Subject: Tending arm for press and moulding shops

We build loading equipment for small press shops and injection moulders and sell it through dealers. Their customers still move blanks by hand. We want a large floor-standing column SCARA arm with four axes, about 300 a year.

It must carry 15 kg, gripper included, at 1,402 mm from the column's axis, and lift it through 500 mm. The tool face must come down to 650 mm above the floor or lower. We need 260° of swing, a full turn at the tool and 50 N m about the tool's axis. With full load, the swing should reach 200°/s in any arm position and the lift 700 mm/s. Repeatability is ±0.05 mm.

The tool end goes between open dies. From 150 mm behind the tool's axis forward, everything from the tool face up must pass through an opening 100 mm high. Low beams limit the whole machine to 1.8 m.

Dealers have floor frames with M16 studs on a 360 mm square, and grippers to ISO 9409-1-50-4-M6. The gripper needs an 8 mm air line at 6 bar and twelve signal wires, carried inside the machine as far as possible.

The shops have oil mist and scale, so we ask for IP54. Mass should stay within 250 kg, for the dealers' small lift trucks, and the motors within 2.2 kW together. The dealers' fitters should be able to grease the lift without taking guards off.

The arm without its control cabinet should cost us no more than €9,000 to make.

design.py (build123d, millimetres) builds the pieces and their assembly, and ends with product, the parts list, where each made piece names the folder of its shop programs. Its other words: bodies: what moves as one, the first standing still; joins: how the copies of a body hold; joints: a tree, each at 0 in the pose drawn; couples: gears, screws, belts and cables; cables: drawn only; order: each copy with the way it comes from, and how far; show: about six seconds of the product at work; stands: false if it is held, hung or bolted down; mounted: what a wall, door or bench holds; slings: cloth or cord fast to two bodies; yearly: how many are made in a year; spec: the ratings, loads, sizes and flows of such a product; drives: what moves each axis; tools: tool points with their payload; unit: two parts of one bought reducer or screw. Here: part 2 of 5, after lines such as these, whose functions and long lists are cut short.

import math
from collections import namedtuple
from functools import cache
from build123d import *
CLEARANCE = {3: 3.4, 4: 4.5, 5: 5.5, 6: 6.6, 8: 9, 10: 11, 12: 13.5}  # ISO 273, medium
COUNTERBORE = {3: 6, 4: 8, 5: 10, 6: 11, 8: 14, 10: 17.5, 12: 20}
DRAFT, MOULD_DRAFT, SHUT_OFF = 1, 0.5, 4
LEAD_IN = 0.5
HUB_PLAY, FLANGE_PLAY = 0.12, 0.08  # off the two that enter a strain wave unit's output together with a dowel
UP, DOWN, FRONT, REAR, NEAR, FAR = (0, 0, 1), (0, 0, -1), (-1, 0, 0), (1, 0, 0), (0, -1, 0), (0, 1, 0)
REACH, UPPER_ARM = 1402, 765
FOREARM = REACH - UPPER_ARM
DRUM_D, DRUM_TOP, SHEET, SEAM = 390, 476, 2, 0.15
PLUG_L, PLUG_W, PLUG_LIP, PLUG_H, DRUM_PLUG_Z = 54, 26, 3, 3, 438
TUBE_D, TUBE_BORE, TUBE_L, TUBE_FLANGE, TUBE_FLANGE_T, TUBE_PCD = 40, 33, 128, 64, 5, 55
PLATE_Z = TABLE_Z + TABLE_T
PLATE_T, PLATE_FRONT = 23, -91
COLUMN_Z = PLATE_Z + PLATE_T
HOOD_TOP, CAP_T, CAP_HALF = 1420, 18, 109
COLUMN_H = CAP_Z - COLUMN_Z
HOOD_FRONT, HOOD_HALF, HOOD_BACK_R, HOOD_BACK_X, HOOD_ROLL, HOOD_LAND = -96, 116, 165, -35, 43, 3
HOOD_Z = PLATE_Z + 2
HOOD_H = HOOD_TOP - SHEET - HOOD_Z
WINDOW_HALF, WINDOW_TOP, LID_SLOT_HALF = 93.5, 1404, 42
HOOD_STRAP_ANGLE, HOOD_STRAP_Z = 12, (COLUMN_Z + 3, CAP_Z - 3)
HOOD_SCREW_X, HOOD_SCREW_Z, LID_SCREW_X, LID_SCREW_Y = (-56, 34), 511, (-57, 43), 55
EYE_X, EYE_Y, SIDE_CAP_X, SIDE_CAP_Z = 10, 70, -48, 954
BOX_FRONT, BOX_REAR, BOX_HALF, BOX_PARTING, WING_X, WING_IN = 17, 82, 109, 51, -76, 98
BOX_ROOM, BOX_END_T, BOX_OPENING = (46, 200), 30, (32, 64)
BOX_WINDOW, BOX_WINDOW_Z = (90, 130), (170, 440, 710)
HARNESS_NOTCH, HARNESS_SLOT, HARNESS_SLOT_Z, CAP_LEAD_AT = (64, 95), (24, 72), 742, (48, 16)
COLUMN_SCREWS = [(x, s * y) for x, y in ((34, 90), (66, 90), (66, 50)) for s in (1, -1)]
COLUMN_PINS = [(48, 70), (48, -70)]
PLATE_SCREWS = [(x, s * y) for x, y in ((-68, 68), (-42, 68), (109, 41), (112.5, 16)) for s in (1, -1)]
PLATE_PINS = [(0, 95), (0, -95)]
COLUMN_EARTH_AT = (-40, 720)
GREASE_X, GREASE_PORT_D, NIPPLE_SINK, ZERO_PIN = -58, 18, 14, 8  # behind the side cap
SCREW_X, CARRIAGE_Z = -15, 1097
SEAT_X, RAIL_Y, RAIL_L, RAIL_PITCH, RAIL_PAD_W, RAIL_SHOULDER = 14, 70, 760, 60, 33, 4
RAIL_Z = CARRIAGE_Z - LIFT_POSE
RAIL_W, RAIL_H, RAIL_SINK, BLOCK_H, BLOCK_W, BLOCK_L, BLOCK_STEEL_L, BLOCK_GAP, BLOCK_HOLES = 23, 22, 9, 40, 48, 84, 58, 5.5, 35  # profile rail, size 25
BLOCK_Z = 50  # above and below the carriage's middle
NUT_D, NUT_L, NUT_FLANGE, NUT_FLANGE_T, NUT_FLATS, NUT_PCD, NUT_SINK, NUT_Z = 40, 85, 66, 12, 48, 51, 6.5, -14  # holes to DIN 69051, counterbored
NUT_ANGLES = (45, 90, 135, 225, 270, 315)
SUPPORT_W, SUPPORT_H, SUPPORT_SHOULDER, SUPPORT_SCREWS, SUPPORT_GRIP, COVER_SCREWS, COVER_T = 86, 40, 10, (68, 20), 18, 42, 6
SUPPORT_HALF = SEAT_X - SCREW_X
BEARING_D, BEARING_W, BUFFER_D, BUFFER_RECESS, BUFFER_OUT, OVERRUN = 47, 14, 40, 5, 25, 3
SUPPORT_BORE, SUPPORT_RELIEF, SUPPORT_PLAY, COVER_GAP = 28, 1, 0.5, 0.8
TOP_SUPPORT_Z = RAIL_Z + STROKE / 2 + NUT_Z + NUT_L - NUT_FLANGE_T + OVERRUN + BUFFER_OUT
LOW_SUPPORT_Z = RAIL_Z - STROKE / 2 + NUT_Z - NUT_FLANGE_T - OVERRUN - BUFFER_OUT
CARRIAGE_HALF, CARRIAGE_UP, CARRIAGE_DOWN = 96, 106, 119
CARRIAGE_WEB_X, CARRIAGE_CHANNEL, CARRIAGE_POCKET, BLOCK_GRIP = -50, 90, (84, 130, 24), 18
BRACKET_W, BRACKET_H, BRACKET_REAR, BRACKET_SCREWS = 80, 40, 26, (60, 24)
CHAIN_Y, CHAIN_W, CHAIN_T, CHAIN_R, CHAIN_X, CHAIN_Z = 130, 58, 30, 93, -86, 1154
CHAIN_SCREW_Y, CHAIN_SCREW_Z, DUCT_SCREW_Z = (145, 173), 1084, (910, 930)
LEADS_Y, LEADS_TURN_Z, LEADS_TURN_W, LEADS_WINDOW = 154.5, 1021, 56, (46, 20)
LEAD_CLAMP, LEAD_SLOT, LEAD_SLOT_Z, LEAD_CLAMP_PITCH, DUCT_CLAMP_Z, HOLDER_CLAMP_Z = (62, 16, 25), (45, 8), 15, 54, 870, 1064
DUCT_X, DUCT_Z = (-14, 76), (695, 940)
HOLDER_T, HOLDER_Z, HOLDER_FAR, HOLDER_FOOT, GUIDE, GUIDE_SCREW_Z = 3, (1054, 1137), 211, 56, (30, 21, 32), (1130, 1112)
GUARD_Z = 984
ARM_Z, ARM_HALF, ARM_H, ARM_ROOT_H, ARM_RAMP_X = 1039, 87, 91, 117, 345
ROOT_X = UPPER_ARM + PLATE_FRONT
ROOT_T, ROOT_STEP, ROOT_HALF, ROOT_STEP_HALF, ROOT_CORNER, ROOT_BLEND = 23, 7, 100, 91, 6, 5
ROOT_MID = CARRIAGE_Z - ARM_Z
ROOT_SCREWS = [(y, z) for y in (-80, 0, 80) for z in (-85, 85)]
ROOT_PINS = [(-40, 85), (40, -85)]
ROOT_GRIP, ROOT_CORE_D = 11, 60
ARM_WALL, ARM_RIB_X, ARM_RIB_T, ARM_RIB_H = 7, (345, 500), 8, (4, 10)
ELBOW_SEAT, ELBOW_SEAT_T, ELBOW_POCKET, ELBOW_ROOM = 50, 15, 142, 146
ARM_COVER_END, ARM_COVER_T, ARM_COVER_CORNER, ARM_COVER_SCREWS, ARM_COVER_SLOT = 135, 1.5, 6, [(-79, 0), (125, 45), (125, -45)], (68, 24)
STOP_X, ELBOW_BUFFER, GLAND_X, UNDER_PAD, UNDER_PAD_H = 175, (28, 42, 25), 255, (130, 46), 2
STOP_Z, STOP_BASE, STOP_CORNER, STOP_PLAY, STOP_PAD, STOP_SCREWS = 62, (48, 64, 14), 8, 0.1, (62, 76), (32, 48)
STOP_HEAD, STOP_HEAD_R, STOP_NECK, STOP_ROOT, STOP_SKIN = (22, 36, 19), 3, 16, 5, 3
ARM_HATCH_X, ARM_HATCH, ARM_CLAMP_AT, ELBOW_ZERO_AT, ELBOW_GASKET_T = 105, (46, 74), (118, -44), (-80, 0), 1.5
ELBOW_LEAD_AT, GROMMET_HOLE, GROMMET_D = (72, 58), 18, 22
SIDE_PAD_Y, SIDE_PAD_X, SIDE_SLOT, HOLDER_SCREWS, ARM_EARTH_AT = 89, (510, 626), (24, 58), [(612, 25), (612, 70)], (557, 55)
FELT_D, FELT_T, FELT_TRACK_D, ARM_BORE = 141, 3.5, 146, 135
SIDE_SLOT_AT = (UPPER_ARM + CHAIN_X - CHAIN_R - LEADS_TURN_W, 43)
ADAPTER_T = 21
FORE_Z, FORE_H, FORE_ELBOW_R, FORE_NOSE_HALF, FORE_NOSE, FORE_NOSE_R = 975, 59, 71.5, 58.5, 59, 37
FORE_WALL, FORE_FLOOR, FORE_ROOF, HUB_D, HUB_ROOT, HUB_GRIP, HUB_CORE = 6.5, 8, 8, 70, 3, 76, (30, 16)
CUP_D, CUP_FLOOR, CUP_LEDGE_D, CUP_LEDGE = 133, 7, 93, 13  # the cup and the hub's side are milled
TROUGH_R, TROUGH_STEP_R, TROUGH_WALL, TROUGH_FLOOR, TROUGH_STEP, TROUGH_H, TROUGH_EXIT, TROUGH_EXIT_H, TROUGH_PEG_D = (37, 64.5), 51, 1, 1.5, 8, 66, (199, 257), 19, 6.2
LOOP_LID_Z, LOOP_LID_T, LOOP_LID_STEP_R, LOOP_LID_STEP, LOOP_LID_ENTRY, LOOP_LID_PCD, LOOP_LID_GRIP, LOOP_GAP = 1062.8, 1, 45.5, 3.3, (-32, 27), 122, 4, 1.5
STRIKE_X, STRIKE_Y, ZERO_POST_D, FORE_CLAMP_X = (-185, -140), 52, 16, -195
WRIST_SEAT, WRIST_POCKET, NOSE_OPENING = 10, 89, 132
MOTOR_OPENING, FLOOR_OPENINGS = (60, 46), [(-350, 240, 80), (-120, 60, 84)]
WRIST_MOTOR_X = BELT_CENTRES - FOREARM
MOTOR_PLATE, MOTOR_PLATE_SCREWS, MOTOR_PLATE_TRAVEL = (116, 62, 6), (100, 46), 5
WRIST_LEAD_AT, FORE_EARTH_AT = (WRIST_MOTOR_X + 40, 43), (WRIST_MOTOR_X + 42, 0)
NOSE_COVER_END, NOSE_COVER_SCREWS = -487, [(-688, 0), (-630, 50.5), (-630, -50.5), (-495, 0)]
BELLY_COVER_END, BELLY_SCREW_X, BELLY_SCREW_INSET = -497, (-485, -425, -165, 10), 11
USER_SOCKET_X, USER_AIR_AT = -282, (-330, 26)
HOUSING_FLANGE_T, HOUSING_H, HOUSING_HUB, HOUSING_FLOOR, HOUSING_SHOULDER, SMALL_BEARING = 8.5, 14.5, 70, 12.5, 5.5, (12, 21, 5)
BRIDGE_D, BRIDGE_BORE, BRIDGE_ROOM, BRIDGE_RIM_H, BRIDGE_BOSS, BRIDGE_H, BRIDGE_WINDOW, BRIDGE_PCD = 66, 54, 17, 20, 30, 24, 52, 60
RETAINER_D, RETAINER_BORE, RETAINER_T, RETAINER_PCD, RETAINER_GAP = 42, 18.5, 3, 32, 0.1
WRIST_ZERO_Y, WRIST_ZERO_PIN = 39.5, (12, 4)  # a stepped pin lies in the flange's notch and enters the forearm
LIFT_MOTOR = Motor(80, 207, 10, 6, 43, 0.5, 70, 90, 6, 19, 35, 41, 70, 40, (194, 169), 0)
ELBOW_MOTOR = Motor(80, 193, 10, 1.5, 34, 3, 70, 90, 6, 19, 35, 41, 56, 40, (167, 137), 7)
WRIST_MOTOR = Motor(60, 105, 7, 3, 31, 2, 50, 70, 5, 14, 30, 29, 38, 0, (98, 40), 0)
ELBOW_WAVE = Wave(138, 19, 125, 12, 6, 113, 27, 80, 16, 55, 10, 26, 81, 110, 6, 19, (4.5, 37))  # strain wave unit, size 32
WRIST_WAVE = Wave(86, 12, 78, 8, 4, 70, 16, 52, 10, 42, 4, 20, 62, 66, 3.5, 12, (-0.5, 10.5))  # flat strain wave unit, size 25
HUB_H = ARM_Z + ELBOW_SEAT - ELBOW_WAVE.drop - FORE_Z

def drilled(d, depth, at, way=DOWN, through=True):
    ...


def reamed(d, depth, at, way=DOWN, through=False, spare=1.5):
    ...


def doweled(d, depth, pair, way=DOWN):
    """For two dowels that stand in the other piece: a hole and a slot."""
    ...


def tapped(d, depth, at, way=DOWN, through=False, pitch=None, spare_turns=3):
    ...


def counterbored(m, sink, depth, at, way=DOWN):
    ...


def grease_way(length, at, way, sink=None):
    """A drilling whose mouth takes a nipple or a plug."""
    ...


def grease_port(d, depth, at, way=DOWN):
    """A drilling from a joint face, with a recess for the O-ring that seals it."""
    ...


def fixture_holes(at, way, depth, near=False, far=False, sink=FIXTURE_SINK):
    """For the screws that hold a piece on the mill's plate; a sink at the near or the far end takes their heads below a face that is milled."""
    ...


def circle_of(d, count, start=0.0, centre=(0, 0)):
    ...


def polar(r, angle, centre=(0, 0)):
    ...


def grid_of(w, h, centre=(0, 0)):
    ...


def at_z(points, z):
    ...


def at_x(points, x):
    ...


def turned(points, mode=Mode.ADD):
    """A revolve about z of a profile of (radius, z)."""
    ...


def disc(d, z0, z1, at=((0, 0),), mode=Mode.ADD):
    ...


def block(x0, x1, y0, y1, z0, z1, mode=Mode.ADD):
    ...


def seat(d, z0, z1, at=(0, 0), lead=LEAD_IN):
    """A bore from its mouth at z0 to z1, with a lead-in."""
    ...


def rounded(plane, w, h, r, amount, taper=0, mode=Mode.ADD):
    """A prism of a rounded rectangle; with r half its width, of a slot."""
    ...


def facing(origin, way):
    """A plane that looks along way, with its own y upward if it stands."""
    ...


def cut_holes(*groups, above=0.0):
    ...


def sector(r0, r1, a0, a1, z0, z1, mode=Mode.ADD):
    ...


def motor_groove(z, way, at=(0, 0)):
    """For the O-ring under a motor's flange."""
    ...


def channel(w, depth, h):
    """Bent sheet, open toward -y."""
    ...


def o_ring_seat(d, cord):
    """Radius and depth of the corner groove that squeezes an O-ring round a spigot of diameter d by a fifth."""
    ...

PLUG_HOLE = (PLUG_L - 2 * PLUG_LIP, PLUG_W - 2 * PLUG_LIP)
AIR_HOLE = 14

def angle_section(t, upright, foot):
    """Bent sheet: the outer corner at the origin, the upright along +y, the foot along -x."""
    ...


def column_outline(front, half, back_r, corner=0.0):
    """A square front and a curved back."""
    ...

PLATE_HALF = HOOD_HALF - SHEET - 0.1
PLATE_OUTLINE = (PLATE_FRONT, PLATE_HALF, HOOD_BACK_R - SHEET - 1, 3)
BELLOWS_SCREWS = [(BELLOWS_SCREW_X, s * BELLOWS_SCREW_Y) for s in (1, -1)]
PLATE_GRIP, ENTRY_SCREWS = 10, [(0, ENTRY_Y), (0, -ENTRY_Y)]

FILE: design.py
PLATE_HOLES = [
    counterbored(12, PLATE_T - PLATE_GRIP, PLATE_T, at_z(PLATE_SCREWS, PLATE_T)),
    tapped(4, 10, at_z(BELLOWS_SCREWS, PLATE_T)),
    tapped(5, 10, at_z(ENTRY_SCREWS, PLATE_T)),
    *doweled(8, 11, at_z(COLUMN_PINS, PLATE_T)),
    counterbored(10, PLATE_T - PLATE_GRIP, PLATE_T, at_z(COLUMN_SCREWS, 0), UP),
    *doweled(10, 13, at_z(PLATE_PINS, 0), UP),
    *(tapped(5, 10, [(x, s * PLATE_HALF, HOOD_SCREW_Z - PLATE_Z) for x in HOOD_SCREW_X], (0, -s, 0)) for s in (1, -1))]


PLATE_FIXTURE = fixture_holes([(x, s * y, 0) for x, y in ((-20, 50), (86, 72)) for s in (1, -1)], UP, PLATE_T, True, True)


def make_column_plate():
    with BuildPart() as plate:
        extrude(column_outline(*PLATE_OUTLINE), amount=PLATE_T)
        seat(TUBE_D, PLATE_T, 0)
        cut_holes(*PLATE_HOLES, *PLATE_FIXTURE)
    return plate.part


RAIL_SCREW_Z = [RAIL_Z + k * RAIL_PITCH for k in range(-6, 7)]
SUPPORT_Z = (TOP_SUPPORT_Z + SUPPORT_H / 2, LOW_SUPPORT_Z - SUPPORT_H / 2)
SEAT_T = BOX_PARTING - BOX_ROOM[0] / 2 - SEAT_X
COLUMN_HOLES = [
    tapped(6, SEAT_T, [(SEAT_X, s * RAIL_Y, z - COLUMN_Z) for s in (1, -1) for z in RAIL_SCREW_Z[::s]], REAR, through=True),
    tapped(8, SEAT_T, [(SEAT_X, y, z - COLUMN_Z) for mid in SUPPORT_Z for y, z in grid_of(*SUPPORT_SCREWS, (0, mid))], REAR, through=True),
    tapped(5, SEAT_X + SEAT_T - BOX_FRONT, [(BOX_FRONT, COLUMN_EARTH_AT[0], COLUMN_EARTH_AT[1] - COLUMN_Z)], REAR, through=True),
    tapped(10, 19, at_z(COLUMN_SCREWS, 0), UP), tapped(10, 19, at_z(COLUMN_SCREWS, COLUMN_H)),
    reamed(8, 12, at_z(COLUMN_PINS, 0), UP, spare=0), reamed(8, 12, at_z(COLUMN_PINS, COLUMN_H), spare=0),
    reamed(GREASE_PORT_D, 13, [(GREASE_X, -BOX_HALF, SIDE_CAP_Z - COLUMN_Z)], FAR, through=True)]  # for the grease gun and the lift's zero pin
COLUMN_FIXTURE = fixture_holes([(BOX_FRONT, s * 25, z) for z in (BOX_WINDOW_Z[0] + 30, *BOX_WINDOW_Z[1:]) for s in (1, -1)], REAR, SEAT_T)
RAIL_PAD_Y, SUPPORT_CHANNEL = RAIL_Y - RAIL_W / 2 - 6, (-SUPPORT_W / 2, SUPPORT_W / 2 + SUPPORT_PLAY)


def column_outside(stock=0.0):
    lean = math.tan(math.radians(DRAFT))
    side = lambda x: BOX_HALF - lean * abs(x - BOX_PARTING)
    half = [(BOX_FRONT, WING_IN), (WING_X, WING_IN + lean * (BOX_FRONT - WING_X)), (WING_X, side(WING_X)), (BOX_PARTING, BOX_HALF), (BOX_REAR, side(BOX_REAR))]
    with BuildPart() as column:
        with BuildSketch(Plane.XY.offset(-2 * stock)) as section:
            Polygon(*half[::-1], *((x, -y) for x, y in half), align=None)
            fillet([v for v in section.vertices() if abs(v.X - BOX_PARTING) > 1], 3)
        extrude(amount=COLUMN_H + 4 * stock)
        for s in (1, -1):
            rounded(facing((BOX_FRONT, s * (RAIL_PAD_Y + RAIL_PAD_W / 2), RAIL_Z - COLUMN_Z), FRONT), RAIL_PAD_W, RAIL_L + 10, 4, BOX_FRONT - SEAT_X + RAIL_SHOULDER, taper=2 * DRAFT)
        for z in SUPPORT_Z:
            rounded(facing((BOX_FRONT, 0, z - COLUMN_Z), FRONT), 2 * RAIL_Y, SUPPORT_H + 4, 4, BOX_FRONT - SEAT_X + RAIL_SHOULDER, taper=2 * DRAFT)
    return column.part


def column_room(prints=1.0):
    with BuildPart() as room:
        rounded(Plane((BOX_PARTING, 0, BOX_END_T)), *BOX_ROOM, 6, COLUMN_H - 2 * BOX_END_T)
        rounded(Plane((BOX_PARTING, 0, -prints)), *BOX_OPENING, 10, COLUMN_H + 2 * prints)
        for z in BOX_WINDOW_Z:
            rounded(facing((BOX_PARTING, 0, z), REAR), *BOX_WINDOW, 25, BOX_REAR - BOX_PARTING + prints)
        rounded(facing((BOX_PARTING, 0, HARNESS_SLOT_Z - COLUMN_Z), FAR), *HARNESS_SLOT, HARNESS_SLOT[0], BOX_HALF + prints)
    return room.part


def make_column():
    with BuildPart() as column:
        add(column_outside())
        add(column_room(), mode=Mode.SUBTRACT)
        for s in (1, -1):  # the rails' seats, each against a shoulder
            block(SEAT_X, 0, s * (RAIL_Y - RAIL_W / 2), s * (WING_IN - 5), 0, COLUMN_H, Mode.SUBTRACT)
        for z in SUPPORT_Z:  # each of the screw's supports is set against its channel's near wall, in line with the rails; the far wall stands clear
            block(SEAT_X, 0, *SUPPORT_CHANNEL, z - COLUMN_Z - SUPPORT_H, z - COLUMN_Z + SUPPORT_H, Mode.SUBTRACT)
        rounded(facing((0, 0, 0), REAR), HARNESS_NOTCH[0], 2 * HARNESS_NOTCH[1], 12, BOX_PARTING - BOX_OPENING[0] / 2 + 3, mode=Mode.SUBTRACT)
        cut_holes(*COLUMN_HOLES, *COLUMN_FIXTURE)
    return column.part


CAP_OUTLINE = (PLATE_FRONT, CAP_HALF, HOOD_BACK_R - SHEET - 3, 3)
LID_SCREWS = [(x, s * LID_SCREW_Y) for x in LID_SCREW_X for s in (1, -1)]
EYES = [(EYE_X, EYE_Y), (EYE_X, -EYE_Y)]
CAP_GRIP, CAP_LEAD_D = 7, 28
CAP_HOLES = [
    counterbored(10, CAP_T - CAP_GRIP, CAP_T, at_z(COLUMN_SCREWS, CAP_T)),
    tapped(12, CAP_T, at_z(EYES, CAP_T), through=True),
    tapped(6, CAP_T, at_z(circle_of(LIFT_MOTOR.pcd, 4, 45, (SCREW_X, 0)), CAP_T), through=True),
    tapped(5, 10, at_z(LID_SCREWS, CAP_T)),
    tapped(4, 10, at_z(BELLOWS_SCREWS, 0), UP),
    *doweled(8, 11, at_z(COLUMN_PINS, 0), UP)]


CAP_FIXTURE = fixture_holes([(x, s * y, 0) for x, y in ((-40, 82), (100, 40)) for s in (1, -1)], UP, CAP_T, True, True)


def make_column_cap():
    with BuildPart() as cap:
        extrude(column_outline(*CAP_OUTLINE), amount=CAP_T)
        seat(LIFT_MOTOR.pilot, CAP_T, 0, (SCREW_X, 0))
        disc(CAP_LEAD_D, 0, CAP_T, [CAP_LEAD_AT], Mode.SUBTRACT)
        cut_holes(*CAP_HOLES, *CAP_FIXTURE)
    return cap.part


def hood_line(inset, lip):
    """The far half of the hood's outline, inset from its outside: from the lip's edge round the front corner, the side and the rear corner to the seam in the back."""
    r, back = 2 * SHEET - inset, HOOD_BACK_R - inset
    front = (HOOD_FRONT + 2 * SHEET, HOOD_HALF - 2 * SHEET)
    rear = polar(HOOD_LAND, HOOD_ROLL + 90, polar(HOOD_BACK_R - 2 * SHEET, HOOD_ROLL, (HOOD_BACK_X, 0)))
    rear = (rear[0], front[1])
    with BuildLine() as line:
        Line((HOOD_FRONT + inset, lip), polar(r, 180, front))
        ThreePointArc(*(polar(r, a, front) for a in (180, 135, 90)))
        Line(polar(r, 90, front), polar(r, 90, rear))
        ThreePointArc(*(polar(r, a, rear) for a in (90, 70, HOOD_ROLL)))
        Line(polar(r, HOOD_ROLL, rear), polar(back, HOOD_ROLL, (HOOD_BACK_X, 0)))
        ThreePointArc(*(polar(back, a, (HOOD_BACK_X, 0)) for a in (HOOD_ROLL, HOOD_ROLL / 2, SEAM)))
    return line.line, rear[0]


def hood_half():
    with BuildPart() as half:
        with BuildSketch():
            with BuildLine():
                add([hood_line(inset, LID_SLOT_HALF)[0] for inset in (0, SHEET)])
                Line((HOOD_FRONT, LID_SLOT_HALF), (HOOD_FRONT + SHEET, LID_SLOT_HALF))
                Line(*(polar(HOOD_BACK_R - inset, SEAM, (HOOD_BACK_X, 0)) for inset in (0, SHEET)))
            make_face()
        extrude(amount=HOOD_H, dir=UP)
        block(HOOD_FRONT, 0, 0, WINDOW_HALF, 0, WINDOW_TOP - HOOD_Z, Mode.SUBTRACT)
        cut_holes(drilled(CLEARANCE[5], SHEET, [(x, HOOD_HALF, HOOD_SCREW_Z - HOOD_Z) for x in HOOD_SCREW_X], NEAR))
    return half.part


def make_far_hood_half():
    with BuildPart() as half:
        add(hood_half())
        rounded(facing((BOX_PARTING, HOOD_HALF, HARNESS_SLOT_Z - HOOD_Z), NEAR), *HARNESS_SLOT, HARNESS_SLOT[0], SHEET, mode=Mode.SUBTRACT)
    return half.part


def make_near_hood_half():
    with BuildPart() as half:
        add(mirror(hood_half(), Plane.XZ, mode=Mode.PRIVATE))
        rounded(facing((SIDE_CAP_X, -HOOD_HALF, SIDE_CAP_Z - HOOD_Z), FAR), *PLUG_HOLE, PLUG_W, SHEET, mode=Mode.SUBTRACT)
    return half.part


def half_lid():
    seam = polar(HOOD_BACK_R, SEAM, (HOOD_BACK_X, 0))
    with BuildPart() as lid:
        with BuildSketch():
            with BuildLine():
                add(hood_line(0, seam[1])[0])
                Line(seam, (HOOD_FRONT, seam[1]))
            make_face()
        extrude(amount=SHEET, dir=UP)
        rounded(Plane((HOOD_FRONT, 0, 0)), 2 * (SCREW_X - HOOD_FRONT + LID_SLOT_HALF), 2 * LID_SLOT_HALF, 3, SHEET, mode=Mode.SUBTRACT)
        disc(CLEARANCE[5], 0, SHEET, LID_SCREWS, Mode.SUBTRACT)
        disc(CLEARANCE[12], 0, SHEET, EYES, Mode.SUBTRACT)
    return lid.part


def make_far_hood_lid():
    with BuildPart() as lid:
        add(half_lid())
        disc(GROMMET_HOLE + 2, 0, SHEET, [CAP_LEAD_AT], Mode.SUBTRACT)
    return lid.part


def make_near_hood_lid():
    with BuildPart() as lid:
        add(mirror(half_lid(), Plane.XZ, mode=Mode.PRIVATE))
    return lid.part


HOOD_STRAP_R, HOOD_STRAP_H = HOOD_BACK_R - SHEET, HOOD_STRAP_Z[1] - HOOD_STRAP_Z[0]


def make_hood_strap():  # it backs the seam, so that the near half comes off alone
    with BuildPart() as strap:
        sector(HOOD_STRAP_R - SHEET, HOOD_STRAP_R, -HOOD_STRAP_ANGLE / 2, HOOD_STRAP_ANGLE / 2, 0, HOOD_STRAP_H)
    return strap.part


DUCT_DEPTH = CHAIN_Y + CHAIN_W + SHEET - HOOD_HALF
DUCT_SCREWS = [(CHAIN_X + CHAIN_R, z) for z in DUCT_SCREW_Z]
CLAMP_Y = [s * LEAD_CLAMP_PITCH / 2 for s in (1, -1)]
DUCT_CLAMP_HOLES = drilled(CLEARANCE[4], SHEET, [(DUCT_X[0], LEADS_Y + y - HOOD_HALF, DUCT_CLAMP_Z - DUCT_Z[0]) for y in CLAMP_Y], REAR)


def make_chain_duct():
    with BuildPart() as duct:
        with Locations((sum(DUCT_X) / 2, 0)):
            add(channel(DUCT_X[1] - DUCT_X[0], DUCT_DEPTH, DUCT_Z[1] - DUCT_Z[0]))
        cut_holes(drilled(CLEARANCE[4], SHEET, [(x, DUCT_DEPTH, z - DUCT_Z[0]) for x, z in DUCT_SCREWS], NEAR), DUCT_CLAMP_HOLES)
    return duct.part


# ================================================================ lift
# The lift's stops: at the top speed the axis holds 74 J, and its weight adds 7; a buffer takes that in half of the 25 that it stands out, with about 14 kN.
SUPPORT_HOLES = [
    tapped(5, 11, at_z(grid_of(COVER_SCREWS, COVER_SCREWS), SUPPORT_H)),
    counterbored(8, 2 * SUPPORT_HALF - SUPPORT_GRIP, 2 * SUPPORT_HALF, at_x(grid_of(*SUPPORT_SCREWS, (0, SUPPORT_H / 2)), -SUPPORT_HALF), REAR)]


def make_screw_support():
    with BuildPart() as support:
        block(-SUPPORT_HALF, SUPPORT_HALF, -SUPPORT_W / 2, SUPPORT_W / 2, 0, SUPPORT_H)
        seat(BEARING_D, SUPPORT_H, SUPPORT_SHOULDER)
        disc(BUFFER_D, SUPPORT_SHOULDER - SUPPORT_RELIEF, SUPPORT_SHOULDER, mode=Mode.SUBTRACT)
        disc(SUPPORT_BORE, 0, SUPPORT_H, mode=Mode.SUBTRACT)
        seat(BUFFER_D, 0, BUFFER_RECESS)
        cut_holes(*SUPPORT_HOLES)
    return support.part


COVER_W, COVER_BORE, COVER_PLAY, COVER_SPIGOT_H = 56, 40, 0.1, SUPPORT_H - SUPPORT_SHOULDER - 2 * BEARING_W + COVER_GAP  # the spigot clamps the outer rings
COVER_HOLES = [drilled(CLEARANCE[5], COVER_T, at_z(grid_of(COVER_SCREWS, COVER_SCREWS), 0), UP)]


def make_bearing_cover():
    with BuildPart() as cover:
        rounded(Plane.XY, COVER_W, COVER_W, 5, COVER_T)
        turned([(0, 0), ((BEARING_D - COVER_PLAY) / 2, 0), ((BEARING_D - COVER_PLAY) / 2, -COVER_SPIGOT_H, LEAD_IN), (0, -COVER_SPIGOT_H)])
        disc(COVER_BORE, -COVER_SPIGOT_H, COVER_T, mode=Mode.SUBTRACT)
        cut_holes(*COVER_HOLES)
    return cover.part


NUT_SCREWS = [polar(NUT_PCD / 2, a) for a in NUT_ANGLES]
BRACKET_FRONT = CARRIAGE_WEB_X - SCREW_X
BRACKET_HOLES = [
    tapped(6, 12.5, at_z(NUT_SCREWS, 0), UP),
    tapped(8, 15, at_x(grid_of(*BRACKET_SCREWS, (0, BRACKET_H / 2)), BRACKET_FRONT), REAR),
    drilled(4, -BRACKET_FRONT - NUT_D / 2 + 1, [(BRACKET_FRONT, 0, BRACKET_H / 2)], REAR)]  # grease to the nut


def make_nut_bracket():
    with BuildPart() as bracket:
        block(BRACKET_FRONT, BRACKET_REAR, -BRACKET_W / 2, BRACKET_W / 2, 0, BRACKET_H)
        seat(NUT_D, 0, BRACKET_H)
        cut_holes(*BRACKET_HOLES)
    return bracket.part


# the carriage lies on its face: x across the column, y up it, z from the face toward the rails
CARRIAGE_T, CARRIAGE_WEB_T = SEAT_X - BLOCK_H - PLATE_FRONT, CARRIAGE_WEB_X - PLATE_FRONT
BLOCKS = grid_of(2 * RAIL_Y, 2 * BLOCK_Z)
BLOCK_SCREWS = [p for at in BLOCKS for p in grid_of(BLOCK_HOLES, BLOCK_HOLES, at)]
BRACKET_GRIP, BRACKET_Y, GREASE_Z = 13, NUT_Z + BRACKET_H / 2, GREASE_X - PLATE_FRONT
NUT_BRACKET_SCREWS = grid_of(*BRACKET_SCREWS, (0, BRACKET_Y))

# The lift brings three nipples to the side cap in turn, one for each pair of blocks and one for the nut; at mid-stroke a pin enters the carriage there.
NIPPLES = at_x([(y, GREASE_Z) for y in (BLOCK_Z, -BLOCK_Z, BRACKET_Y)], -CARRIAGE_HALF)
GALLERY_ENDS = at_x([(y, GREASE_Z) for y in (BLOCK_Z, -BLOCK_Z)], CARRIAGE_HALF)
GREASE_OUTLETS = at_z(BLOCKS, CARRIAGE_T) + [(0, BRACKET_Y, CARRIAGE_WEB_T)]
CARRIAGE_HOLES = [
    counterbored(6, CARRIAGE_T - BLOCK_GRIP, CARRIAGE_T, at_z(BLOCK_SCREWS, 0), UP),
    counterbored(8, CARRIAGE_WEB_T - CARRIAGE_POCKET[2] - BRACKET_GRIP, CARRIAGE_WEB_T - CARRIAGE_POCKET[2], at_z(NUT_BRACKET_SCREWS, CARRIAGE_POCKET[2]), UP),
    tapped(10, 22, at_z(ROOT_SCREWS, 0), UP),
    *doweled(10, 16, at_z(ROOT_PINS, 0), UP),
    *grease_way(CARRIAGE_HALF + 2, NIPPLES, REAR, (GREASE_PORT_D, NIPPLE_SINK)), *grease_way(CARRIAGE_HALF + 2, GALLERY_ENDS, FRONT),
    grease_port(3, CARRIAGE_T - GREASE_Z - 2, GREASE_OUTLETS[:-1]), grease_port(3, CARRIAGE_WEB_T - GREASE_Z - 2, GREASE_OUTLETS[-1:]),
    reamed(ZERO_PIN, 12, [(-CARRIAGE_HALF, SIDE_CAP_Z - RAIL_Z, GREASE_Z)], REAR),
    tapped(4, 10, [(y, CARRIAGE_UP, x - PLATE_FRONT) for x, y in BELLOWS_SCREWS], NEAR),
    tapped(4, 12, [(y, -CARRIAGE_DOWN, x - PLATE_FRONT) for x, y in BELLOWS_SCREWS], FAR)]


CARRIAGE_FIXTURE = fixture_holes(at_z(grid_of(50, 72), CARRIAGE_WEB_T), DOWN, CARRIAGE_WEB_T - CARRIAGE_POCKET[2], True)


def carriage_casting(stock=0.0):
    lean = math.tan(math.radians(DRAFT))
    with BuildPart() as carriage:
        narrow = CARRIAGE_HALF - lean * (CARRIAGE_T / 2 + stock)
        half = [(narrow, -stock), (CARRIAGE_HALF, CARRIAGE_T / 2), (narrow, CARRIAGE_T + stock), (CARRIAGE_CHANNEL / 2 - stock / 2, CARRIAGE_T + stock),
                (CARRIAGE_CHANNEL / 2 - stock, CARRIAGE_WEB_T + stock)]
        with BuildSketch(Plane.XZ.offset(CARRIAGE_DOWN + 2 * stock)):
            Polygon(*half, *((-x, z) for x, z in half[::-1]), align=None)
        extrude(amount=-(CARRIAGE_UP + CARRIAGE_DOWN + 4 * stock))
        w, h, depth = CARRIAGE_POCKET
        with BuildPart(mode=Mode.SUBTRACT) as pocket:
            rounded(Plane.XY.offset(-stock), w + 4 * lean * stock, h + 4 * lean * stock, 12, depth + stock, taper=2 * DRAFT)
            fillet(pocket.faces().sort_by(Axis.Z)[-1].edges(), 3)
    return carriage.part


def make_carriage():
    with BuildPart() as carriage:
        add(carriage_casting())
        cut_holes(*CARRIAGE_HOLES, *CARRIAGE_FIXTURE)
    return carriage.part


CHAIN_FRONT = CHAIN_X - CHAIN_R - CHAIN_T / 2
HOLDER_X, HOLDER_L, GUIDE_Y = CHAIN_FRONT - HOLDER_T, HOLDER_FAR - SIDE_PAD_Y, HOLDER_FAR - GUIDE[1] / 2
HOLDER_LEG_SCREWS = [(y, CHAIN_SCREW_Z) for y in CHAIN_SCREW_Y] + [(GUIDE_Y, z) for z in GUIDE_SCREW_Z]
# the holder is measured from its outer corner, z down from its top
HOLDER_H, HOLDER_TONGUE = HOLDER_Z[1] - HOLDER_Z[0], (LEADS_Y - SIDE_PAD_Y - CHAIN_W / 2, LEADS_Y - SIDE_PAD_Y + CHAIN_W / 2, HOLDER_Z[1] - GUARD_Z)
HOLDER_WINDOW_AT = (LEADS_Y - SIDE_PAD_Y, HOLDER_Z[1] - LEADS_TURN_Z - 2)
HOLDER_FOOT_HOLES = [(CLEARANCE[6], HOLDER_X + UPPER_ARM - x, HOLDER_Z[1] - ARM_Z - z) for x, z in HOLDER_SCREWS]
HOLDER_LEG_HOLES = [(CLEARANCE[m], y - SIDE_PAD_Y, HOLDER_Z[1] - z) for m, points in ((5, HOLDER_LEG_SCREWS), (4, [(LEADS_Y + y, HOLDER_CLAMP_Z) for y in CLAMP_Y])) for y, z in points]


def make_chain_holder():
    with BuildPart() as holder:
        extrude(angle_section(HOLDER_T, HOLDER_L, HOLDER_FOOT), amount=HOLDER_H)
        block(-HOLDER_T, 0, *HOLDER_TONGUE[:2], HOLDER_H, HOLDER_TONGUE[2])
        rounded(facing((0, *HOLDER_WINDOW_AT), FRONT), *LEADS_WINDOW, 3, HOLDER_T, mode=Mode.SUBTRACT)
        cut_holes(*(drilled(d, HOLDER_T, [(x, 0, z)], FAR) for d, x, z in HOLDER_FOOT_HOLES), *(drilled(d, HOLDER_T, [(0, y, z)], FRONT) for d, y, z in HOLDER_LEG_HOLES))
    return holder.part


def make_chain_guard():  # it shields the leads where they leave the chain and turn toward the arm
    with BuildPart() as guard:
        add(channel(CHAIN_W, CHAIN_T, HOLDER_Z[0] - GUARD_Z))
    return guard.part


GUIDE_HOLES = [tapped(5, 15, [(z - HOLDER_Z[1] + GUIDE[2] / 2, 0, GUIDE[0]) for z in GUIDE_SCREW_Z])]


def make_chain_guide():
    with BuildPart() as guide:
        rounded(Plane.XY, GUIDE[2], GUIDE[1], 2, GUIDE[0])
        cut_holes(*GUIDE_HOLES)
    return guide.part


# ================================================================ upper arm
ROOT_FRONT = ROOT_X - ROOT_T
ELBOW_SCREWS = circle_of(ELBOW_WAVE.pcd, ELBOW_WAVE.count, 180 / ELBOW_WAVE.count)
LOOP_LID_SCREWS = circle_of(LOOP_LID_PCD, 3)
UNDER_PAD_X, UNDER_BOSS_T, ELBOW_CEILING = (STOP_X + GLAND_X) / 2, 18, ELBOW_SEAT - ELBOW_SEAT_T
UNDER_PADS, STOP_POCKET = ((UNDER_PAD_X, UNDER_PAD), (STOP_X, STOP_PAD)), (STOP_BASE[0] + STOP_PLAY, STOP_BASE[1] + STOP_PLAY, STOP_CORNER)
ARM_HOLES = [
    tapped(6, ELBOW_SEAT_T, at_z(ELBOW_SCREWS, ELBOW_SEAT), through=True),
    tapped(4, ARM_WALL + 1, at_z(ARM_COVER_SCREWS[1:], ARM_H), through=True),
    tapped(4, 9, at_z(ARM_COVER_SCREWS[:1], ARM_H)),
    drilled(GROMMET_D + 2, ARM_WALL + 1, at_z([ELBOW_LEAD_AT], ARM_H)),
    tapped(8, 18, at_z(grid_of(*STOP_SCREWS, (STOP_X, 0)), STOP_Z), UP),
    tapped(3, 7.5, at_z(LOOP_LID_SCREWS, ELBOW_CEILING), UP),
    drilled(CLEARANCE[4], ARM_WALL + 1, [(ARM_CLAMP_AT[0], ARM_CLAMP_AT[1] + y, 0) for y in CLAMP_Y], UP),
    reamed(ZERO_PIN, 6, at_z([ELBOW_ZERO_AT], 0), UP),
    tapped(25, UNDER_BOSS_T + UNDER_PAD_H, [(GLAND_X, 0, -UNDER_PAD_H)], UP, through=True, pitch=1.5),
    tapped(6, 13, [(x, SIDE_PAD_Y, z) for x, z in HOLDER_SCREWS], NEAR, through=True),
    tapped(5, SIDE_PAD_Y - ARM_HALF + ARM_WALL + 1, [(ARM_EARTH_AT[0], SIDE_PAD_Y, ARM_EARTH_AT[1])], NEAR, through=True),
    reamed(10, ROOT_T + 1, [(ROOT_X, y, ROOT_MID + z) for y, z in ROOT_PINS], FRONT, through=True),
    drilled(CLEARANCE[10], ROOT_T + 1, [(ROOT_X, y, ROOT_MID + z) for y, z in ROOT_SCREWS], FRONT)]


ARM_PLUGS, ARM_FIXTURE_ANGLE = [(105, 60), (105, -60)], 130
ARM_FIXTURE = fixture_holes(at_z(ARM_PLUGS + [polar(79, s * ARM_FIXTURE_ANGLE) for s in (1, -1)], ARM_H), DOWN, ARM_H)


def arm_beam(end):
    """Round at the elbow, its roof rising toward the root."""
    slope = (ARM_ROOT_H - ARM_H) / (ROOT_FRONT - ARM_RAMP_X)
    top, start = ARM_ROOT_H + 10, -2 * ARM_HALF
    narrow = ARM_HALF - top * math.tan(math.radians(DRAFT))
    with BuildPart() as beam:
        with BuildSketch(Plane.YZ):
            Polygon((-ARM_HALF, 0), (ARM_HALF, 0), (narrow, top), (-narrow, top), align=None)
        extrude(amount=end)
        with BuildSketch(Plane.YZ):
            Polygon((0, 0), (ARM_HALF, 0), (narrow, top), (0, top), align=None)
        revolve(axis=Axis.Z, revolution_arc=180)
        with BuildSketch(Plane.XZ):
            Polygon((start, 0), (end, 0), (end, ARM_H + slope * (end - ARM_RAMP_X)), (ARM_RAMP_X, ARM_H), (start, ARM_H), align=None)
        extrude(amount=ARM_HALF + 1, both=True, mode=Mode.INTERSECT)
    return beam.part


def arm_outside(stock=0.0):
    lean = math.tan(math.radians(DRAFT))
    with BuildPart() as arm:
        with BuildSketch(Plane.XY) as parting:
            with Locations((ROOT_FRONT, 0)):
                Rectangle(ROOT_T + 6, 2 * ROOT_HALF + 2, align=(Align.MIN, Align.CENTER))
        extrude(amount=ROOT_MID + ROOT_HALF, taper=DRAFT)
        extrude(parting.sketch, amount=ROOT_HALF - ROOT_MID, dir=DOWN, taper=DRAFT)
        ends = arm.edges().filter_by(Axis.X).group_by(Axis.Z)
        fillet(ends[0] + ends[-1], ROOT_CORNER)
        add(arm_beam(ROOT_FRONT + 8))
        for x, out in ((ROOT_FRONT - ROOT_BLEND, -1), (ROOT_FRONT + 3, ROOT_BLEND + 2)):  # the bevel where the beam meets the plate
            with BuildSketch(Plane.YZ.offset(x)):
                w, narrow = ARM_HALF + out, lean * ARM_ROOT_H
                Polygon((-w, -out), (w, -out), (w - narrow, ARM_ROOT_H + out), (narrow - w, ARM_ROOT_H + out), align=None)
        loft(ruled=True)
        for x, pad in UNDER_PADS:
            rounded(Plane((x, 0, 0)), *pad, 12, -UNDER_PAD_H - stock, taper=3 * DRAFT)
        with BuildSketch(Plane.XY):  # the felt ring's track
            Circle(FELT_TRACK_D / 2)
        extrude(amount=-UNDER_PAD_H - stock, taper=3 * DRAFT)
        with BuildSketch(Plane.XY):
            with Locations((sum(SIDE_PAD_X) / 2, ARM_HALF)):
                Rectangle(SIDE_PAD_X[1] - SIDE_PAD_X[0], 2 * (SIDE_PAD_Y - ARM_HALF + 4))
        extrude(amount=ARM_H, taper=DRAFT)
    return arm.part


def arm_room(stock=0.0, prints=1.0):
    with BuildPart() as room:
        for x, h in ((0, ARM_H), (ARM_RAMP_X, ARM_H), (ROOT_FRONT - 4, ARM_ROOT_H - 0.4)):
            with BuildSketch(facing((x, 0, h / 2), REAR)):
                RectangleRounded(2 * (ARM_HALF - ARM_WALL - 1), h - 2 * ARM_WALL, 4)
        loft(ruled=True)
        disc(ELBOW_POCKET + 2 * ARM_WALL + 4, ELBOW_CEILING, ARM_H, mode=Mode.SUBTRACT)
        for x in ARM_RIB_X:  # ring ribs
            with BuildPart(mode=Mode.SUBTRACT):
                block(x - ARM_RIB_T / 2, x + ARM_RIB_T / 2, -ARM_HALF, ARM_HALF, 0, ARM_ROOT_H)
                low, high = ARM_WALL + ARM_RIB_H[0], ARM_H - ARM_WALL - ARM_RIB_H[1]
                rounded(facing((x - ARM_RIB_T, 0, (low + high) / 2), REAR), 2 * (ARM_HALF - ARM_WALL - ARM_RIB_H[1]), high - low, 6, 2 * ARM_RIB_T, mode=Mode.SUBTRACT)
        for (x, pad), h in zip(UNDER_PADS, (UNDER_BOSS_T, ARM_H)):  # the gland's boss, and the pillar round the stop's pocket
            rounded(Plane((x, 0, 0)), *pad, 12, h, mode=Mode.SUBTRACT)
        block(HOLDER_SCREWS[0][0] - 10, HOLDER_SCREWS[0][0] + 10, SIDE_PAD_Y - 13, ARM_HALF, 0, ARM_ROOT_H, Mode.SUBTRACT)
        rounded(facing((SIDE_SLOT_AT[0], SIDE_PAD_Y - 13, SIDE_SLOT_AT[1]), FAR), *SIDE_SLOT, 8, 13 + prints)
        disc(ARM_BORE - 2 * stock, -UNDER_PAD_H - prints, ARM_WALL)
        disc(ELBOW_ROOM, ARM_WALL, ELBOW_CEILING)
        if stock:  # the face for the loop's lid is milled
            disc(ARM_BORE - stock, ELBOW_CEILING - stock, ELBOW_CEILING, mode=Mode.SUBTRACT)
        disc(ELBOW_WAVE.body - 2 * stock, 0, ARM_H)
        disc(ELBOW_POCKET - 2 * stock, ELBOW_SEAT + stock, ARM_H + prints)
        rounded(Plane((STOP_X, 0, -UNDER_PAD_H - prints)), STOP_POCKET[0] - 2 * stock, STOP_POCKET[1] - 2 * stock, STOP_CORNER, STOP_Z - stock + UNDER_PAD_H + prints)
        with Locations(facing((ROOT_FRONT - 10, 0, ROOT_MID), REAR)):
            Cylinder(ROOT_CORE_D / 2, ROOT_T + 10 + prints, align=(Align.CENTER, Align.CENTER, Align.MIN))
    return room.part


def make_upper_arm():
    with BuildPart() as arm:
        add(arm_outside())
        add(arm_room(), mode=Mode.SUBTRACT)
        block(ROOT_X, ROOT_X + ROOT_T, -2 * ROOT_HALF, 2 * ROOT_HALF, -2 * ROOT_HALF, 2 * ROOT_HALF, Mode.SUBTRACT)
        block(0, ROOT_FRONT - 2 * ROOT_BLEND, SIDE_PAD_Y, ROOT_HALF, -1, ARM_ROOT_H, Mode.SUBTRACT)
        for s in (1, -1):  # the root steps back to pass between the hood's lips
            block(ROOT_X - ROOT_STEP, ROOT_X, s * ROOT_STEP_HALF, s * 2 * ROOT_HALF, -ROOT_HALF, 2 * ROOT_HALF, Mode.SUBTRACT)
        seat(ELBOW_WAVE.body, ELBOW_SEAT, ELBOW_CEILING)
        rounded(Plane((ARM_HATCH_X, 0, ARM_H)), *ARM_HATCH, 11, -ARM_WALL - 1, mode=Mode.SUBTRACT)  # under the cover, to the loop's clamp
        cut_holes(*ARM_HOLES, *ARM_FIXTURE)
        cut_holes(drilled(COUNTERBORE[10], ROOT_T - ROOT_GRIP + 1, [(ROOT_X - ROOT_GRIP, y, ROOT_MID + z) for y, z in ROOT_SCREWS], FRONT))
    return arm.part


def make_elbow_cover():
    r = ARM_HALF - ARM_H * math.tan(math.radians(DRAFT)) - 0.4
    with BuildPart() as cover:
        with BuildSketch() as outline:
            with BuildLine():
                Polyline((0, r), (ARM_COVER_END, r), (ARM_COVER_END, -r), (0, -r))
                ThreePointArc((0, -r), (-r, 0), (0, r))
            make_face()
            fillet(outline.vertices().group_by(Axis.X)[-1], ARM_COVER_CORNER)
            RectangleRounded(ELBOW_MOTOR.frame + 2, ELBOW_MOTOR.frame + 2, 1, mode=Mode.SUBTRACT)
            with Locations((ARM_COVER_SLOT[0] / 2, 0)):
                RectangleRounded(*ARM_COVER_SLOT, 3, mode=Mode.SUBTRACT)
        extrude(amount=ARM_COVER_T, dir=UP)
        disc(CLEARANCE[4], 0, ARM_COVER_T, ARM_COVER_SCREWS, Mode.SUBTRACT)
        disc(GROMMET_HOLE, 0, ARM_COVER_T, [ELBOW_LEAD_AT], Mode.SUBTRACT)
    return cover.part


def make_elbow_gasket():  # two of them close round the motor's flange, and shut the reducer's pocket under the cover's slot
    with BuildPart() as gasket:
        with BuildSketch():
            Circle(ELBOW_POCKET / 2 - 0.2)
            Rectangle(ELBOW_MOTOR.frame, ELBOW_MOTOR.frame, mode=Mode.SUBTRACT)
            split(bisect_by=Plane.YZ)
        extrude(amount=ELBOW_GASKET_T)
    return gasket.part


def wave_recess(wave, cord):
    """The profile that centres a lid on a strain wave unit's spigot and holds its O-ring, from the inside out."""
    r, depth = o_ring_seat(wave.spigot, cord)
    top = wave.spigot_h + LEAD_IN
    return [(wave.spigot / 2, top), (wave.spigot / 2, depth, 0.3), (r, depth), (r, 0)]


ADAPTER_OUTSIDE = [(ELBOW_WAVE.d / 2, 0, LEAD_IN), (ELBOW_WAVE.d / 2, ADAPTER_T, LEAD_IN)]
ADAPTER_INSIDE = [(ELBOW_MOTOR.pilot / 2, ADAPTER_T, 0.3), (ELBOW_MOTOR.pilot / 2, wave_recess(ELBOW_WAVE, 2)[0][1]), *wave_recess(ELBOW_WAVE, 2)]
ADAPTER_GRIP = 14
ADAPTER_HOLES = [
    counterbored(6, ADAPTER_T - ADAPTER_GRIP, ADAPTER_T, at_z(ELBOW_SCREWS, ADAPTER_T)),
    tapped(6, 9.5, at_z(circle_of(ELBOW_MOTOR.pcd, 4, 45), ADAPTER_T), spare_turns=2)]  # blind, over the grease


def make_elbow_adapter():
    with BuildPart() as adapter:
        turned(ADAPTER_OUTSIDE + ADAPTER_INSIDE)
        motor_groove(ADAPTER_T, DOWN)
        cut_holes(*ADAPTER_HOLES)
    return adapter.part


# The elbow's stop is a post that yields. Its buffer takes a slow touch. At the top speed forearm, 15 kg and rotor bring 207 J: the neck, 45 above the head, then bends
# at 12 to 14 kN over 16 of the 18 that are free, which keeps the elbow's bearing under its 580 N m. A bent post is replaced.
STOP_H = STOP_Z + UNDER_PAD_H + ELBOW_BUFFER[2] - STOP_SKIN
STOP_NECK_Z = (STOP_BASE[2], STOP_H - STOP_HEAD[2])
STOP_HOLES = [drilled(CLEARANCE[8], STOP_BASE[2], at_z(grid_of(*STOP_SCREWS), 0), UP)]


def make_elbow_stop():  # it hangs from the roof of a deep pocket in the arm
    with BuildPart() as stop:
        rounded(Plane.XY, *STOP_BASE[:2], STOP_CORNER, STOP_BASE[2])
        rounded(Plane.XY, *STOP_HEAD[:2], STOP_HEAD_R, STOP_H)
        fillet(stop.faces().filter_by(Plane.XY).sort_by(Axis.Z)[1].inner_wires()[0].edges(), STOP_ROOT)
        for s in (1, -1):  # the neck
            rounded(facing((-STOP_BASE[0] / 2, s * (STOP_NECK + STOP_BASE[1]) / 2, sum(STOP_NECK_Z) / 2), REAR), STOP_BASE[1], STOP_NECK_Z[1] - STOP_NECK_Z[0], STOP_CORNER, STOP_BASE[0], mode=Mode.SUBTRACT)
        cut_holes(*STOP_HOLES)
    return stop.part


def make_elbow_buffer():  # a cap of polyurethane rubber, 95 Shore A
    with BuildPart() as buffer:
        rounded(Plane.XY, *ELBOW_BUFFER[:2], 3, ELBOW_BUFFER[2])
        rounded(Plane.XY, *STOP_HEAD[:2], STOP_HEAD_R, ELBOW_BUFFER[2] - STOP_SKIN, mode=Mode.SUBTRACT)
    return buffer.part


TROUGH_Z = FORE_Z + CUP_FLOOR
LOOP_LID_H, LOOP_LID_SKIRT = ARM_Z + ELBOW_CEILING - LOOP_LID_Z, LOOP_LID_Z - (TROUGH_Z + TROUGH_H + LOOP_GAP)


def make_loop_lid():  # the loop's upper run springs against it; over the air tube it steps down, clear of the reducer's output
    hole, wall, out = HUB_D / 2 + LOOP_GAP, TROUGH_R[1], TROUGH_R[1] + TROUGH_WALL
    rim, riser, low = ELBOW_WAVE.body / 2 + LEAD_IN, LOOP_LID_STEP_R - 2 * LOOP_LID_T, LOOP_LID_T - LOOP_LID_STEP
    with BuildPart() as lid:
        turned([(hole, -LOOP_LID_STEP), (LOOP_LID_STEP_R, -LOOP_LID_STEP), (LOOP_LID_STEP_R, 0), (out, 0), (out, LOOP_LID_H), (rim, LOOP_LID_H), (rim, LOOP_LID_T),
                (riser, LOOP_LID_T), (riser, low), (hole, low)])
        sector(wall, out, LOOP_LID_ENTRY[1], 360 + LOOP_LID_ENTRY[0], -LOOP_LID_SKIRT, 0)
        cut_holes(counterbored(3, LOOP_LID_H - LOOP_LID_GRIP, LOOP_LID_H, at_z(LOOP_LID_SCREWS, 0), UP))
    return lid.part


# ================================================================ forearm
NOSE_X = -FOREARM - FORE_NOSE
FORE_TAPER = math.degrees(math.atan((FORE_ELBOW_R - FORE_NOSE_HALF) / -NOSE_X))
HUB_SCREWS, HUB_PINS = circle_of(ELBOW_WAVE.out_pcd, 8, 22.5), [polar(ELBOW_WAVE.out_pcd / 2, 90)]
WRIST_SCREWS = circle_of(WRIST_WAVE.pcd, WRIST_WAVE.count, 180 / WRIST_WAVE.count)
PLATE_SLOTS = grid_of(*MOTOR_PLATE_SCREWS)
BELLY_SCREWS = [(x, s * round(FORE_ELBOW_R + min(x, 0) * math.tan(math.radians(FORE_TAPER)) - BELLY_SCREW_INSET - 1)) for x in BELLY_SCREW_X for s in (1, -1)]
HUB_SPIGOT_H, FORE_CLAMP_SINK = 4, 4.4
FORE_HOLES = [
    counterbored(ELBOW_WAVE.out_screw, HUB_H - HUB_GRIP, HUB_H, at_z(HUB_SCREWS, 0), UP),
    reamed(5, 6, at_z(HUB_PINS, HUB_H)),
    reamed(WRIST_ZERO_PIN[1], 5, [(-FOREARM, WRIST_ZERO_Y, 0)], UP),
    counterbored(4, FORE_CLAMP_SINK, FORE_FLOOR + 1, [(FORE_CLAMP_X, y, 0) for y in CLAMP_Y], UP),
    tapped(4, FORE_FLOOR + 1, at_z(BELLY_SCREWS[:4], 0), UP, through=True),
    tapped(4, 9, at_z(BELLY_SCREWS[4:6], 0), UP),
    tapped(4, CUP_LEDGE, at_z(BELLY_SCREWS[-2:], 0), UP, through=True),
    tapped(4, 9, at_z(NOSE_COVER_SCREWS[:-1], FORE_H)),
    tapped(5, FORE_ROOF, at_z([FORE_EARTH_AT], FORE_H), through=True),
    tapped(4, FORE_ROOF, at_z(NOSE_COVER_SCREWS[-1:], FORE_H), through=True)]
WRIST_SEAT_HOLES = tapped(4, WRIST_SEAT, [(x - FOREARM, y, WRIST_SEAT) for x, y in WRIST_SCREWS], through=True)
WRIST_MOTOR_HOLES = tapped(5, FORE_ROOF, [(WRIST_MOTOR_X + x, y, FORE_H) for x, y in PLATE_SLOTS], through=True)
WRIST_LEAD_HOLE = drilled(GROMMET_HOLE, FORE_ROOF, at_z([WRIST_LEAD_AT], FORE_H))
ELBOW_ZERO_HOLE = reamed(ZERO_PIN, FORE_H, at_z([ELBOW_ZERO_AT], 0), UP, through=True)  # with the arm stretched, a pin goes through it into the upper arm
TROUGH_PEGS, FORE_PLUGS = [(30, 30), (30, -30)], [(-530, 24), (-530, -24)]
FORE_FIXTURE = fixture_holes(at_z(TROUGH_PEGS, 0), UP, CUP_LEDGE, True, sink=(15, 4))
ZERO_POST_FIXTURE = fixture_holes(at_z([ELBOW_ZERO_AT], FORE_H), DOWN, FORE_H, True)  # it holds this end while the cup is milled
NOSE_FIXTURE = fixture_holes(at_z(FORE_PLUGS, WRIST_SEAT), DOWN, WRIST_SEAT, True)


def forearm_outline(inset=0.0):
    r = FORE_ELBOW_R - inset
    start = polar(r, 90 + FORE_TAPER)
    nose = (NOSE_X + inset, start[1] - (start[0] - NOSE_X - inset) * math.tan(math.radians(FORE_TAPER)))
    with BuildSketch() as outline:
        with BuildLine():
            Polyline(start, nose, (nose[0], -nose[1]), (start[0], -start[1]))
            ThreePointArc((start[0], -start[1]), (r, 0), start)
        make_face()
        fillet(outline.vertices().group_by(Axis.X)[0], FORE_NOSE_R - inset)
    return outline.sketch


def forearm_outside(stock=0.0):
    with BuildPart() as forearm:
        extrude(Pos(0, 0, -stock) * forearm_outline(), amount=FORE_H + 2 * stock, dir=UP, taper=DRAFT)
    return forearm.part


def forearm_hub(stock=0.0):
    top = HUB_H + (HUB_SPIGOT_H + stock if stock else 0)
    with BuildPart() as hub:
        disc(CUP_LEDGE_D + 2 * stock, 0, CUP_LEDGE + stock)
        disc(HUB_D + 2 * stock, 0, top)
        fillet(hub.faces().filter_by(Plane.XY).sort_by(Axis.Z)[1].inner_wires()[0].edges(), HUB_ROOT)
    return hub.part


def forearm_room(stock=0.0, prints=1.0):
    with BuildPart() as room:
        extrude(Pos(0, 0, FORE_FLOOR) * forearm_outline(FORE_WALL + 0.5), amount=FORE_H - FORE_FLOOR - FORE_ROOF, dir=UP)
        fillet(room.edges().filter_by(Plane.XY), 3)
        block(NOSE_X, WRIST_POCKET - FOREARM, -FORE_ELBOW_R, FORE_ELBOW_R, 0, FORE_H, Mode.SUBTRACT)
        block(0, FORE_ELBOW_R, -FORE_ELBOW_R, FORE_ELBOW_R, 0, FORE_H, Mode.SUBTRACT)
        disc(CUP_D - stock, 0, CUP_FLOOR + stock, mode=Mode.SUBTRACT)
        disc(ZERO_POST_D, 0, FORE_H, [ELBOW_ZERO_AT], Mode.SUBTRACT)
        for s in (1, -1):  # the wall is thick where it meets the elbow's buffer
            block(*STRIKE_X, s * STRIKE_Y, s * FORE_ELBOW_R, 0, FORE_H, Mode.SUBTRACT)
        disc(CUP_D - 2 * stock, CUP_FLOOR + stock, FORE_H + prints)
        with BuildSketch(Plane((-FOREARM, 0, WRIST_SEAT + stock))):
            Circle(WRIST_POCKET / 2 - stock)
            with Locations((NOSE_OPENING / 2 + 10, 0)):
                RectangleRounded(NOSE_OPENING - 20, WRIST_POCKET - 12, 12)
        extrude(amount=FORE_H - WRIST_SEAT - stock + prints)
        disc(WRIST_WAVE.body - 2 * stock, -prints, FORE_H, [(-FOREARM, 0)])
        rounded(Plane((WRIST_MOTOR_X, 0, FORE_H / 2)), *MOTOR_OPENING, 12, FORE_H / 2 + prints)
        for x, w, h in FLOOR_OPENINGS:
            rounded(Plane((x, 0, -prints)), w, h, 15, FORE_H / 2 + prints)
        add(forearm_hub(stock), mode=Mode.SUBTRACT)
        turned([(0, -prints), (HUB_CORE[0] / 2, -prints), (HUB_CORE[0] / 2, HUB_H - 20), (HUB_CORE[1] / 2, HUB_H - 10), (HUB_CORE[1] / 2, HUB_H + HUB_SPIGOT_H + prints), (0, HUB_H + HUB_SPIGOT_H + prints)])
    return room.part


def make_forearm():
    with BuildPart() as forearm:
        add(forearm_outside())
        add(forearm_hub())
        r = (ELBOW_WAVE.recess - HUB_PLAY) / 2
        turned([(0, HUB_H), (r, HUB_H), (r, HUB_H + HUB_SPIGOT_H, LEAD_IN), (0, HUB_H + HUB_SPIGOT_H)])
        add(forearm_room(), mode=Mode.SUBTRACT)
        seat(WRIST_WAVE.body, WRIST_SEAT, 0, (-FOREARM, 0))
        cut_holes(*FORE_HOLES, WRIST_SEAT_HOLES, WRIST_MOTOR_HOLES, WRIST_LEAD_HOLE, ELBOW_ZERO_HOLE, *FORE_FIXTURE, *NOSE_FIXTURE, *ZERO_POST_FIXTURE)
    return forearm.part


def trough_room():
    """The profile of the ring-shaped room, from the inner rim down to the floor's two levels and up to the outer rim."""
    (inner, outer), inner_h, lean = TROUGH_R, LOOP_LID_Z - LOOP_LID_STEP - LOOP_GAP - TROUGH_Z, math.tan(math.radians(MOULD_DRAFT))
    return [(inner - lean * (inner_h - TROUGH_STEP), inner_h), (inner, TROUGH_STEP), (TROUGH_STEP_R, TROUGH_STEP), (TROUGH_STEP_R + LEAD_IN, TROUGH_FLOOR), (outer, TROUGH_FLOOR),
            (outer + lean * TROUGH_H, TROUGH_H)]


def trough_exit():
    """The window for the lines, at the foot of the outer wall. Its sides and its back lean, since the mould's halves shut on each other there."""
    outer, lean = TROUGH_R[1], TROUGH_EXIT_H * math.tan(math.radians(SHUT_OFF))
    with BuildPart() as window:
        with BuildSketch():
            Circle(outer + 2 * TROUGH_WALL + lean)
            Circle(outer - lean, mode=Mode.SUBTRACT)
            Polygon((0, 0), *(polar(2 * outer, a) for a in TROUGH_EXIT), align=None, mode=Mode.INTERSECT)
        extrude(amount=TROUGH_EXIT_H, taper=SHUT_OFF)
    return window.part


def make_loop_trough():  # its smooth walls keep the loop's four lines side by side, off the castings; the two thick leads have the deep outer floor
    (inner_top, inner_h), (inner, _), (step_top, _), (step, _), (outer, _), (outer_top, _) = room = trough_room()
    ledge, t = CUP_LEDGE - CUP_FLOOR, TROUGH_WALL
    with BuildPart() as trough:
        turned([*room, (outer_top + t, TROUGH_H), (outer + t, 0), (step - 2 * t, 0), (step_top - 2 * t, ledge), (inner - t, ledge, 1.2), (inner_top - t, inner_h)])
        add(trough_exit(), mode=Mode.SUBTRACT)
        disc(TROUGH_PEG_D, 0, ledge, TROUGH_PEGS)
    return trough.part


def make_nose_cover():
    with BuildPart() as cover:
        extrude(forearm_outline(1.2), amount=ARM_COVER_T, dir=UP)
        block(NOSE_COVER_END, FORE_ELBOW_R, -FORE_ELBOW_R, FORE_ELBOW_R, 0, ARM_COVER_T, Mode.SUBTRACT)
        fillet(cover.edges().filter_by(Axis.Z).group_by(Axis.X)[-1], ARM_COVER_CORNER)
        disc(CLEARANCE[4], 0, ARM_COVER_T, NOSE_COVER_SCREWS, Mode.SUBTRACT)
    return cover.part


USER_SOCKET_HOLE = 16


def make_belly_cover():
    with BuildPart() as cover:
        extrude(forearm_outline(0.5), amount=ARM_COVER_T, dir=UP)
        block(NOSE_X, BELLY_COVER_END, -FORE_ELBOW_R, FORE_ELBOW_R, 0, ARM_COVER_T, Mode.SUBTRACT)
        disc(CLEARANCE[4], 0, ARM_COVER_T, BELLY_SCREWS, Mode.SUBTRACT)
        disc(USER_SOCKET_HOLE + 0.4, 0, ARM_COVER_T, [(USER_SOCKET_X, 0)], Mode.SUBTRACT)
        disc(AIR_HOLE + 0.4, 0, ARM_COVER_T, [USER_AIR_AT], Mode.SUBTRACT)
        disc(ZERO_PIN + 1, 0, ARM_COVER_T, [ELBOW_ZERO_AT], Mode.SUBTRACT)
    return cover.part


MOTOR_PLATE_HOLES = [tapped(5, MOTOR_PLATE[2], at_z(circle_of(WRIST_MOTOR.pcd, 4, 45), MOTOR_PLATE[2]), through=True)]


def make_wrist_motor_plate():
    with BuildPart() as plate:
        rounded(Plane.XY, *MOTOR_PLATE[:2], 2, MOTOR_PLATE[2])
        seat(WRIST_MOTOR.pilot, MOTOR_PLATE[2], 0)
        for x, y in PLATE_SLOTS:
            rounded(Plane((x, y, 0)), CLEARANCE[5] + MOTOR_PLATE_TRAVEL, CLEARANCE[5], 5, MOTOR_PLATE[2], mode=Mode.SUBTRACT)
        cut_holes(*MOTOR_PLATE_HOLES)
    return plate.part


# The wrist's pulley runs between two bearings 23.5 apart. The lower one is clamped in the housing by a retainer, and takes the wave generator's thrust (77 N) both ways;
# the upper one slides in the bridge, where a wave washer preloads them.
BRIDGE_SCREWS, RETAINER_SCREWS = [polar(BRIDGE_PCD / 2, a) for a in (90, 180, 270)], circle_of(RETAINER_PCD, 3)

RETAINER_FLOOR = HOUSING_SHOULDER + SMALL_BEARING[2] - RETAINER_GAP
HOUSING_OUTSIDE = [(WRIST_WAVE.d / 2, 0, 0.3), (WRIST_WAVE.d / 2, HOUSING_FLANGE_T, LEAD_IN), (HOUSING_HUB / 2, HOUSING_FLANGE_T), (HOUSING_HUB / 2, HOUSING_H, 0.3)]
HOUSING_SEAT, SHOULDER_R = (SMALL_BEARING[1] - 0.01) / 2, SMALL_BEARING[1] / 2 - 1  # M7
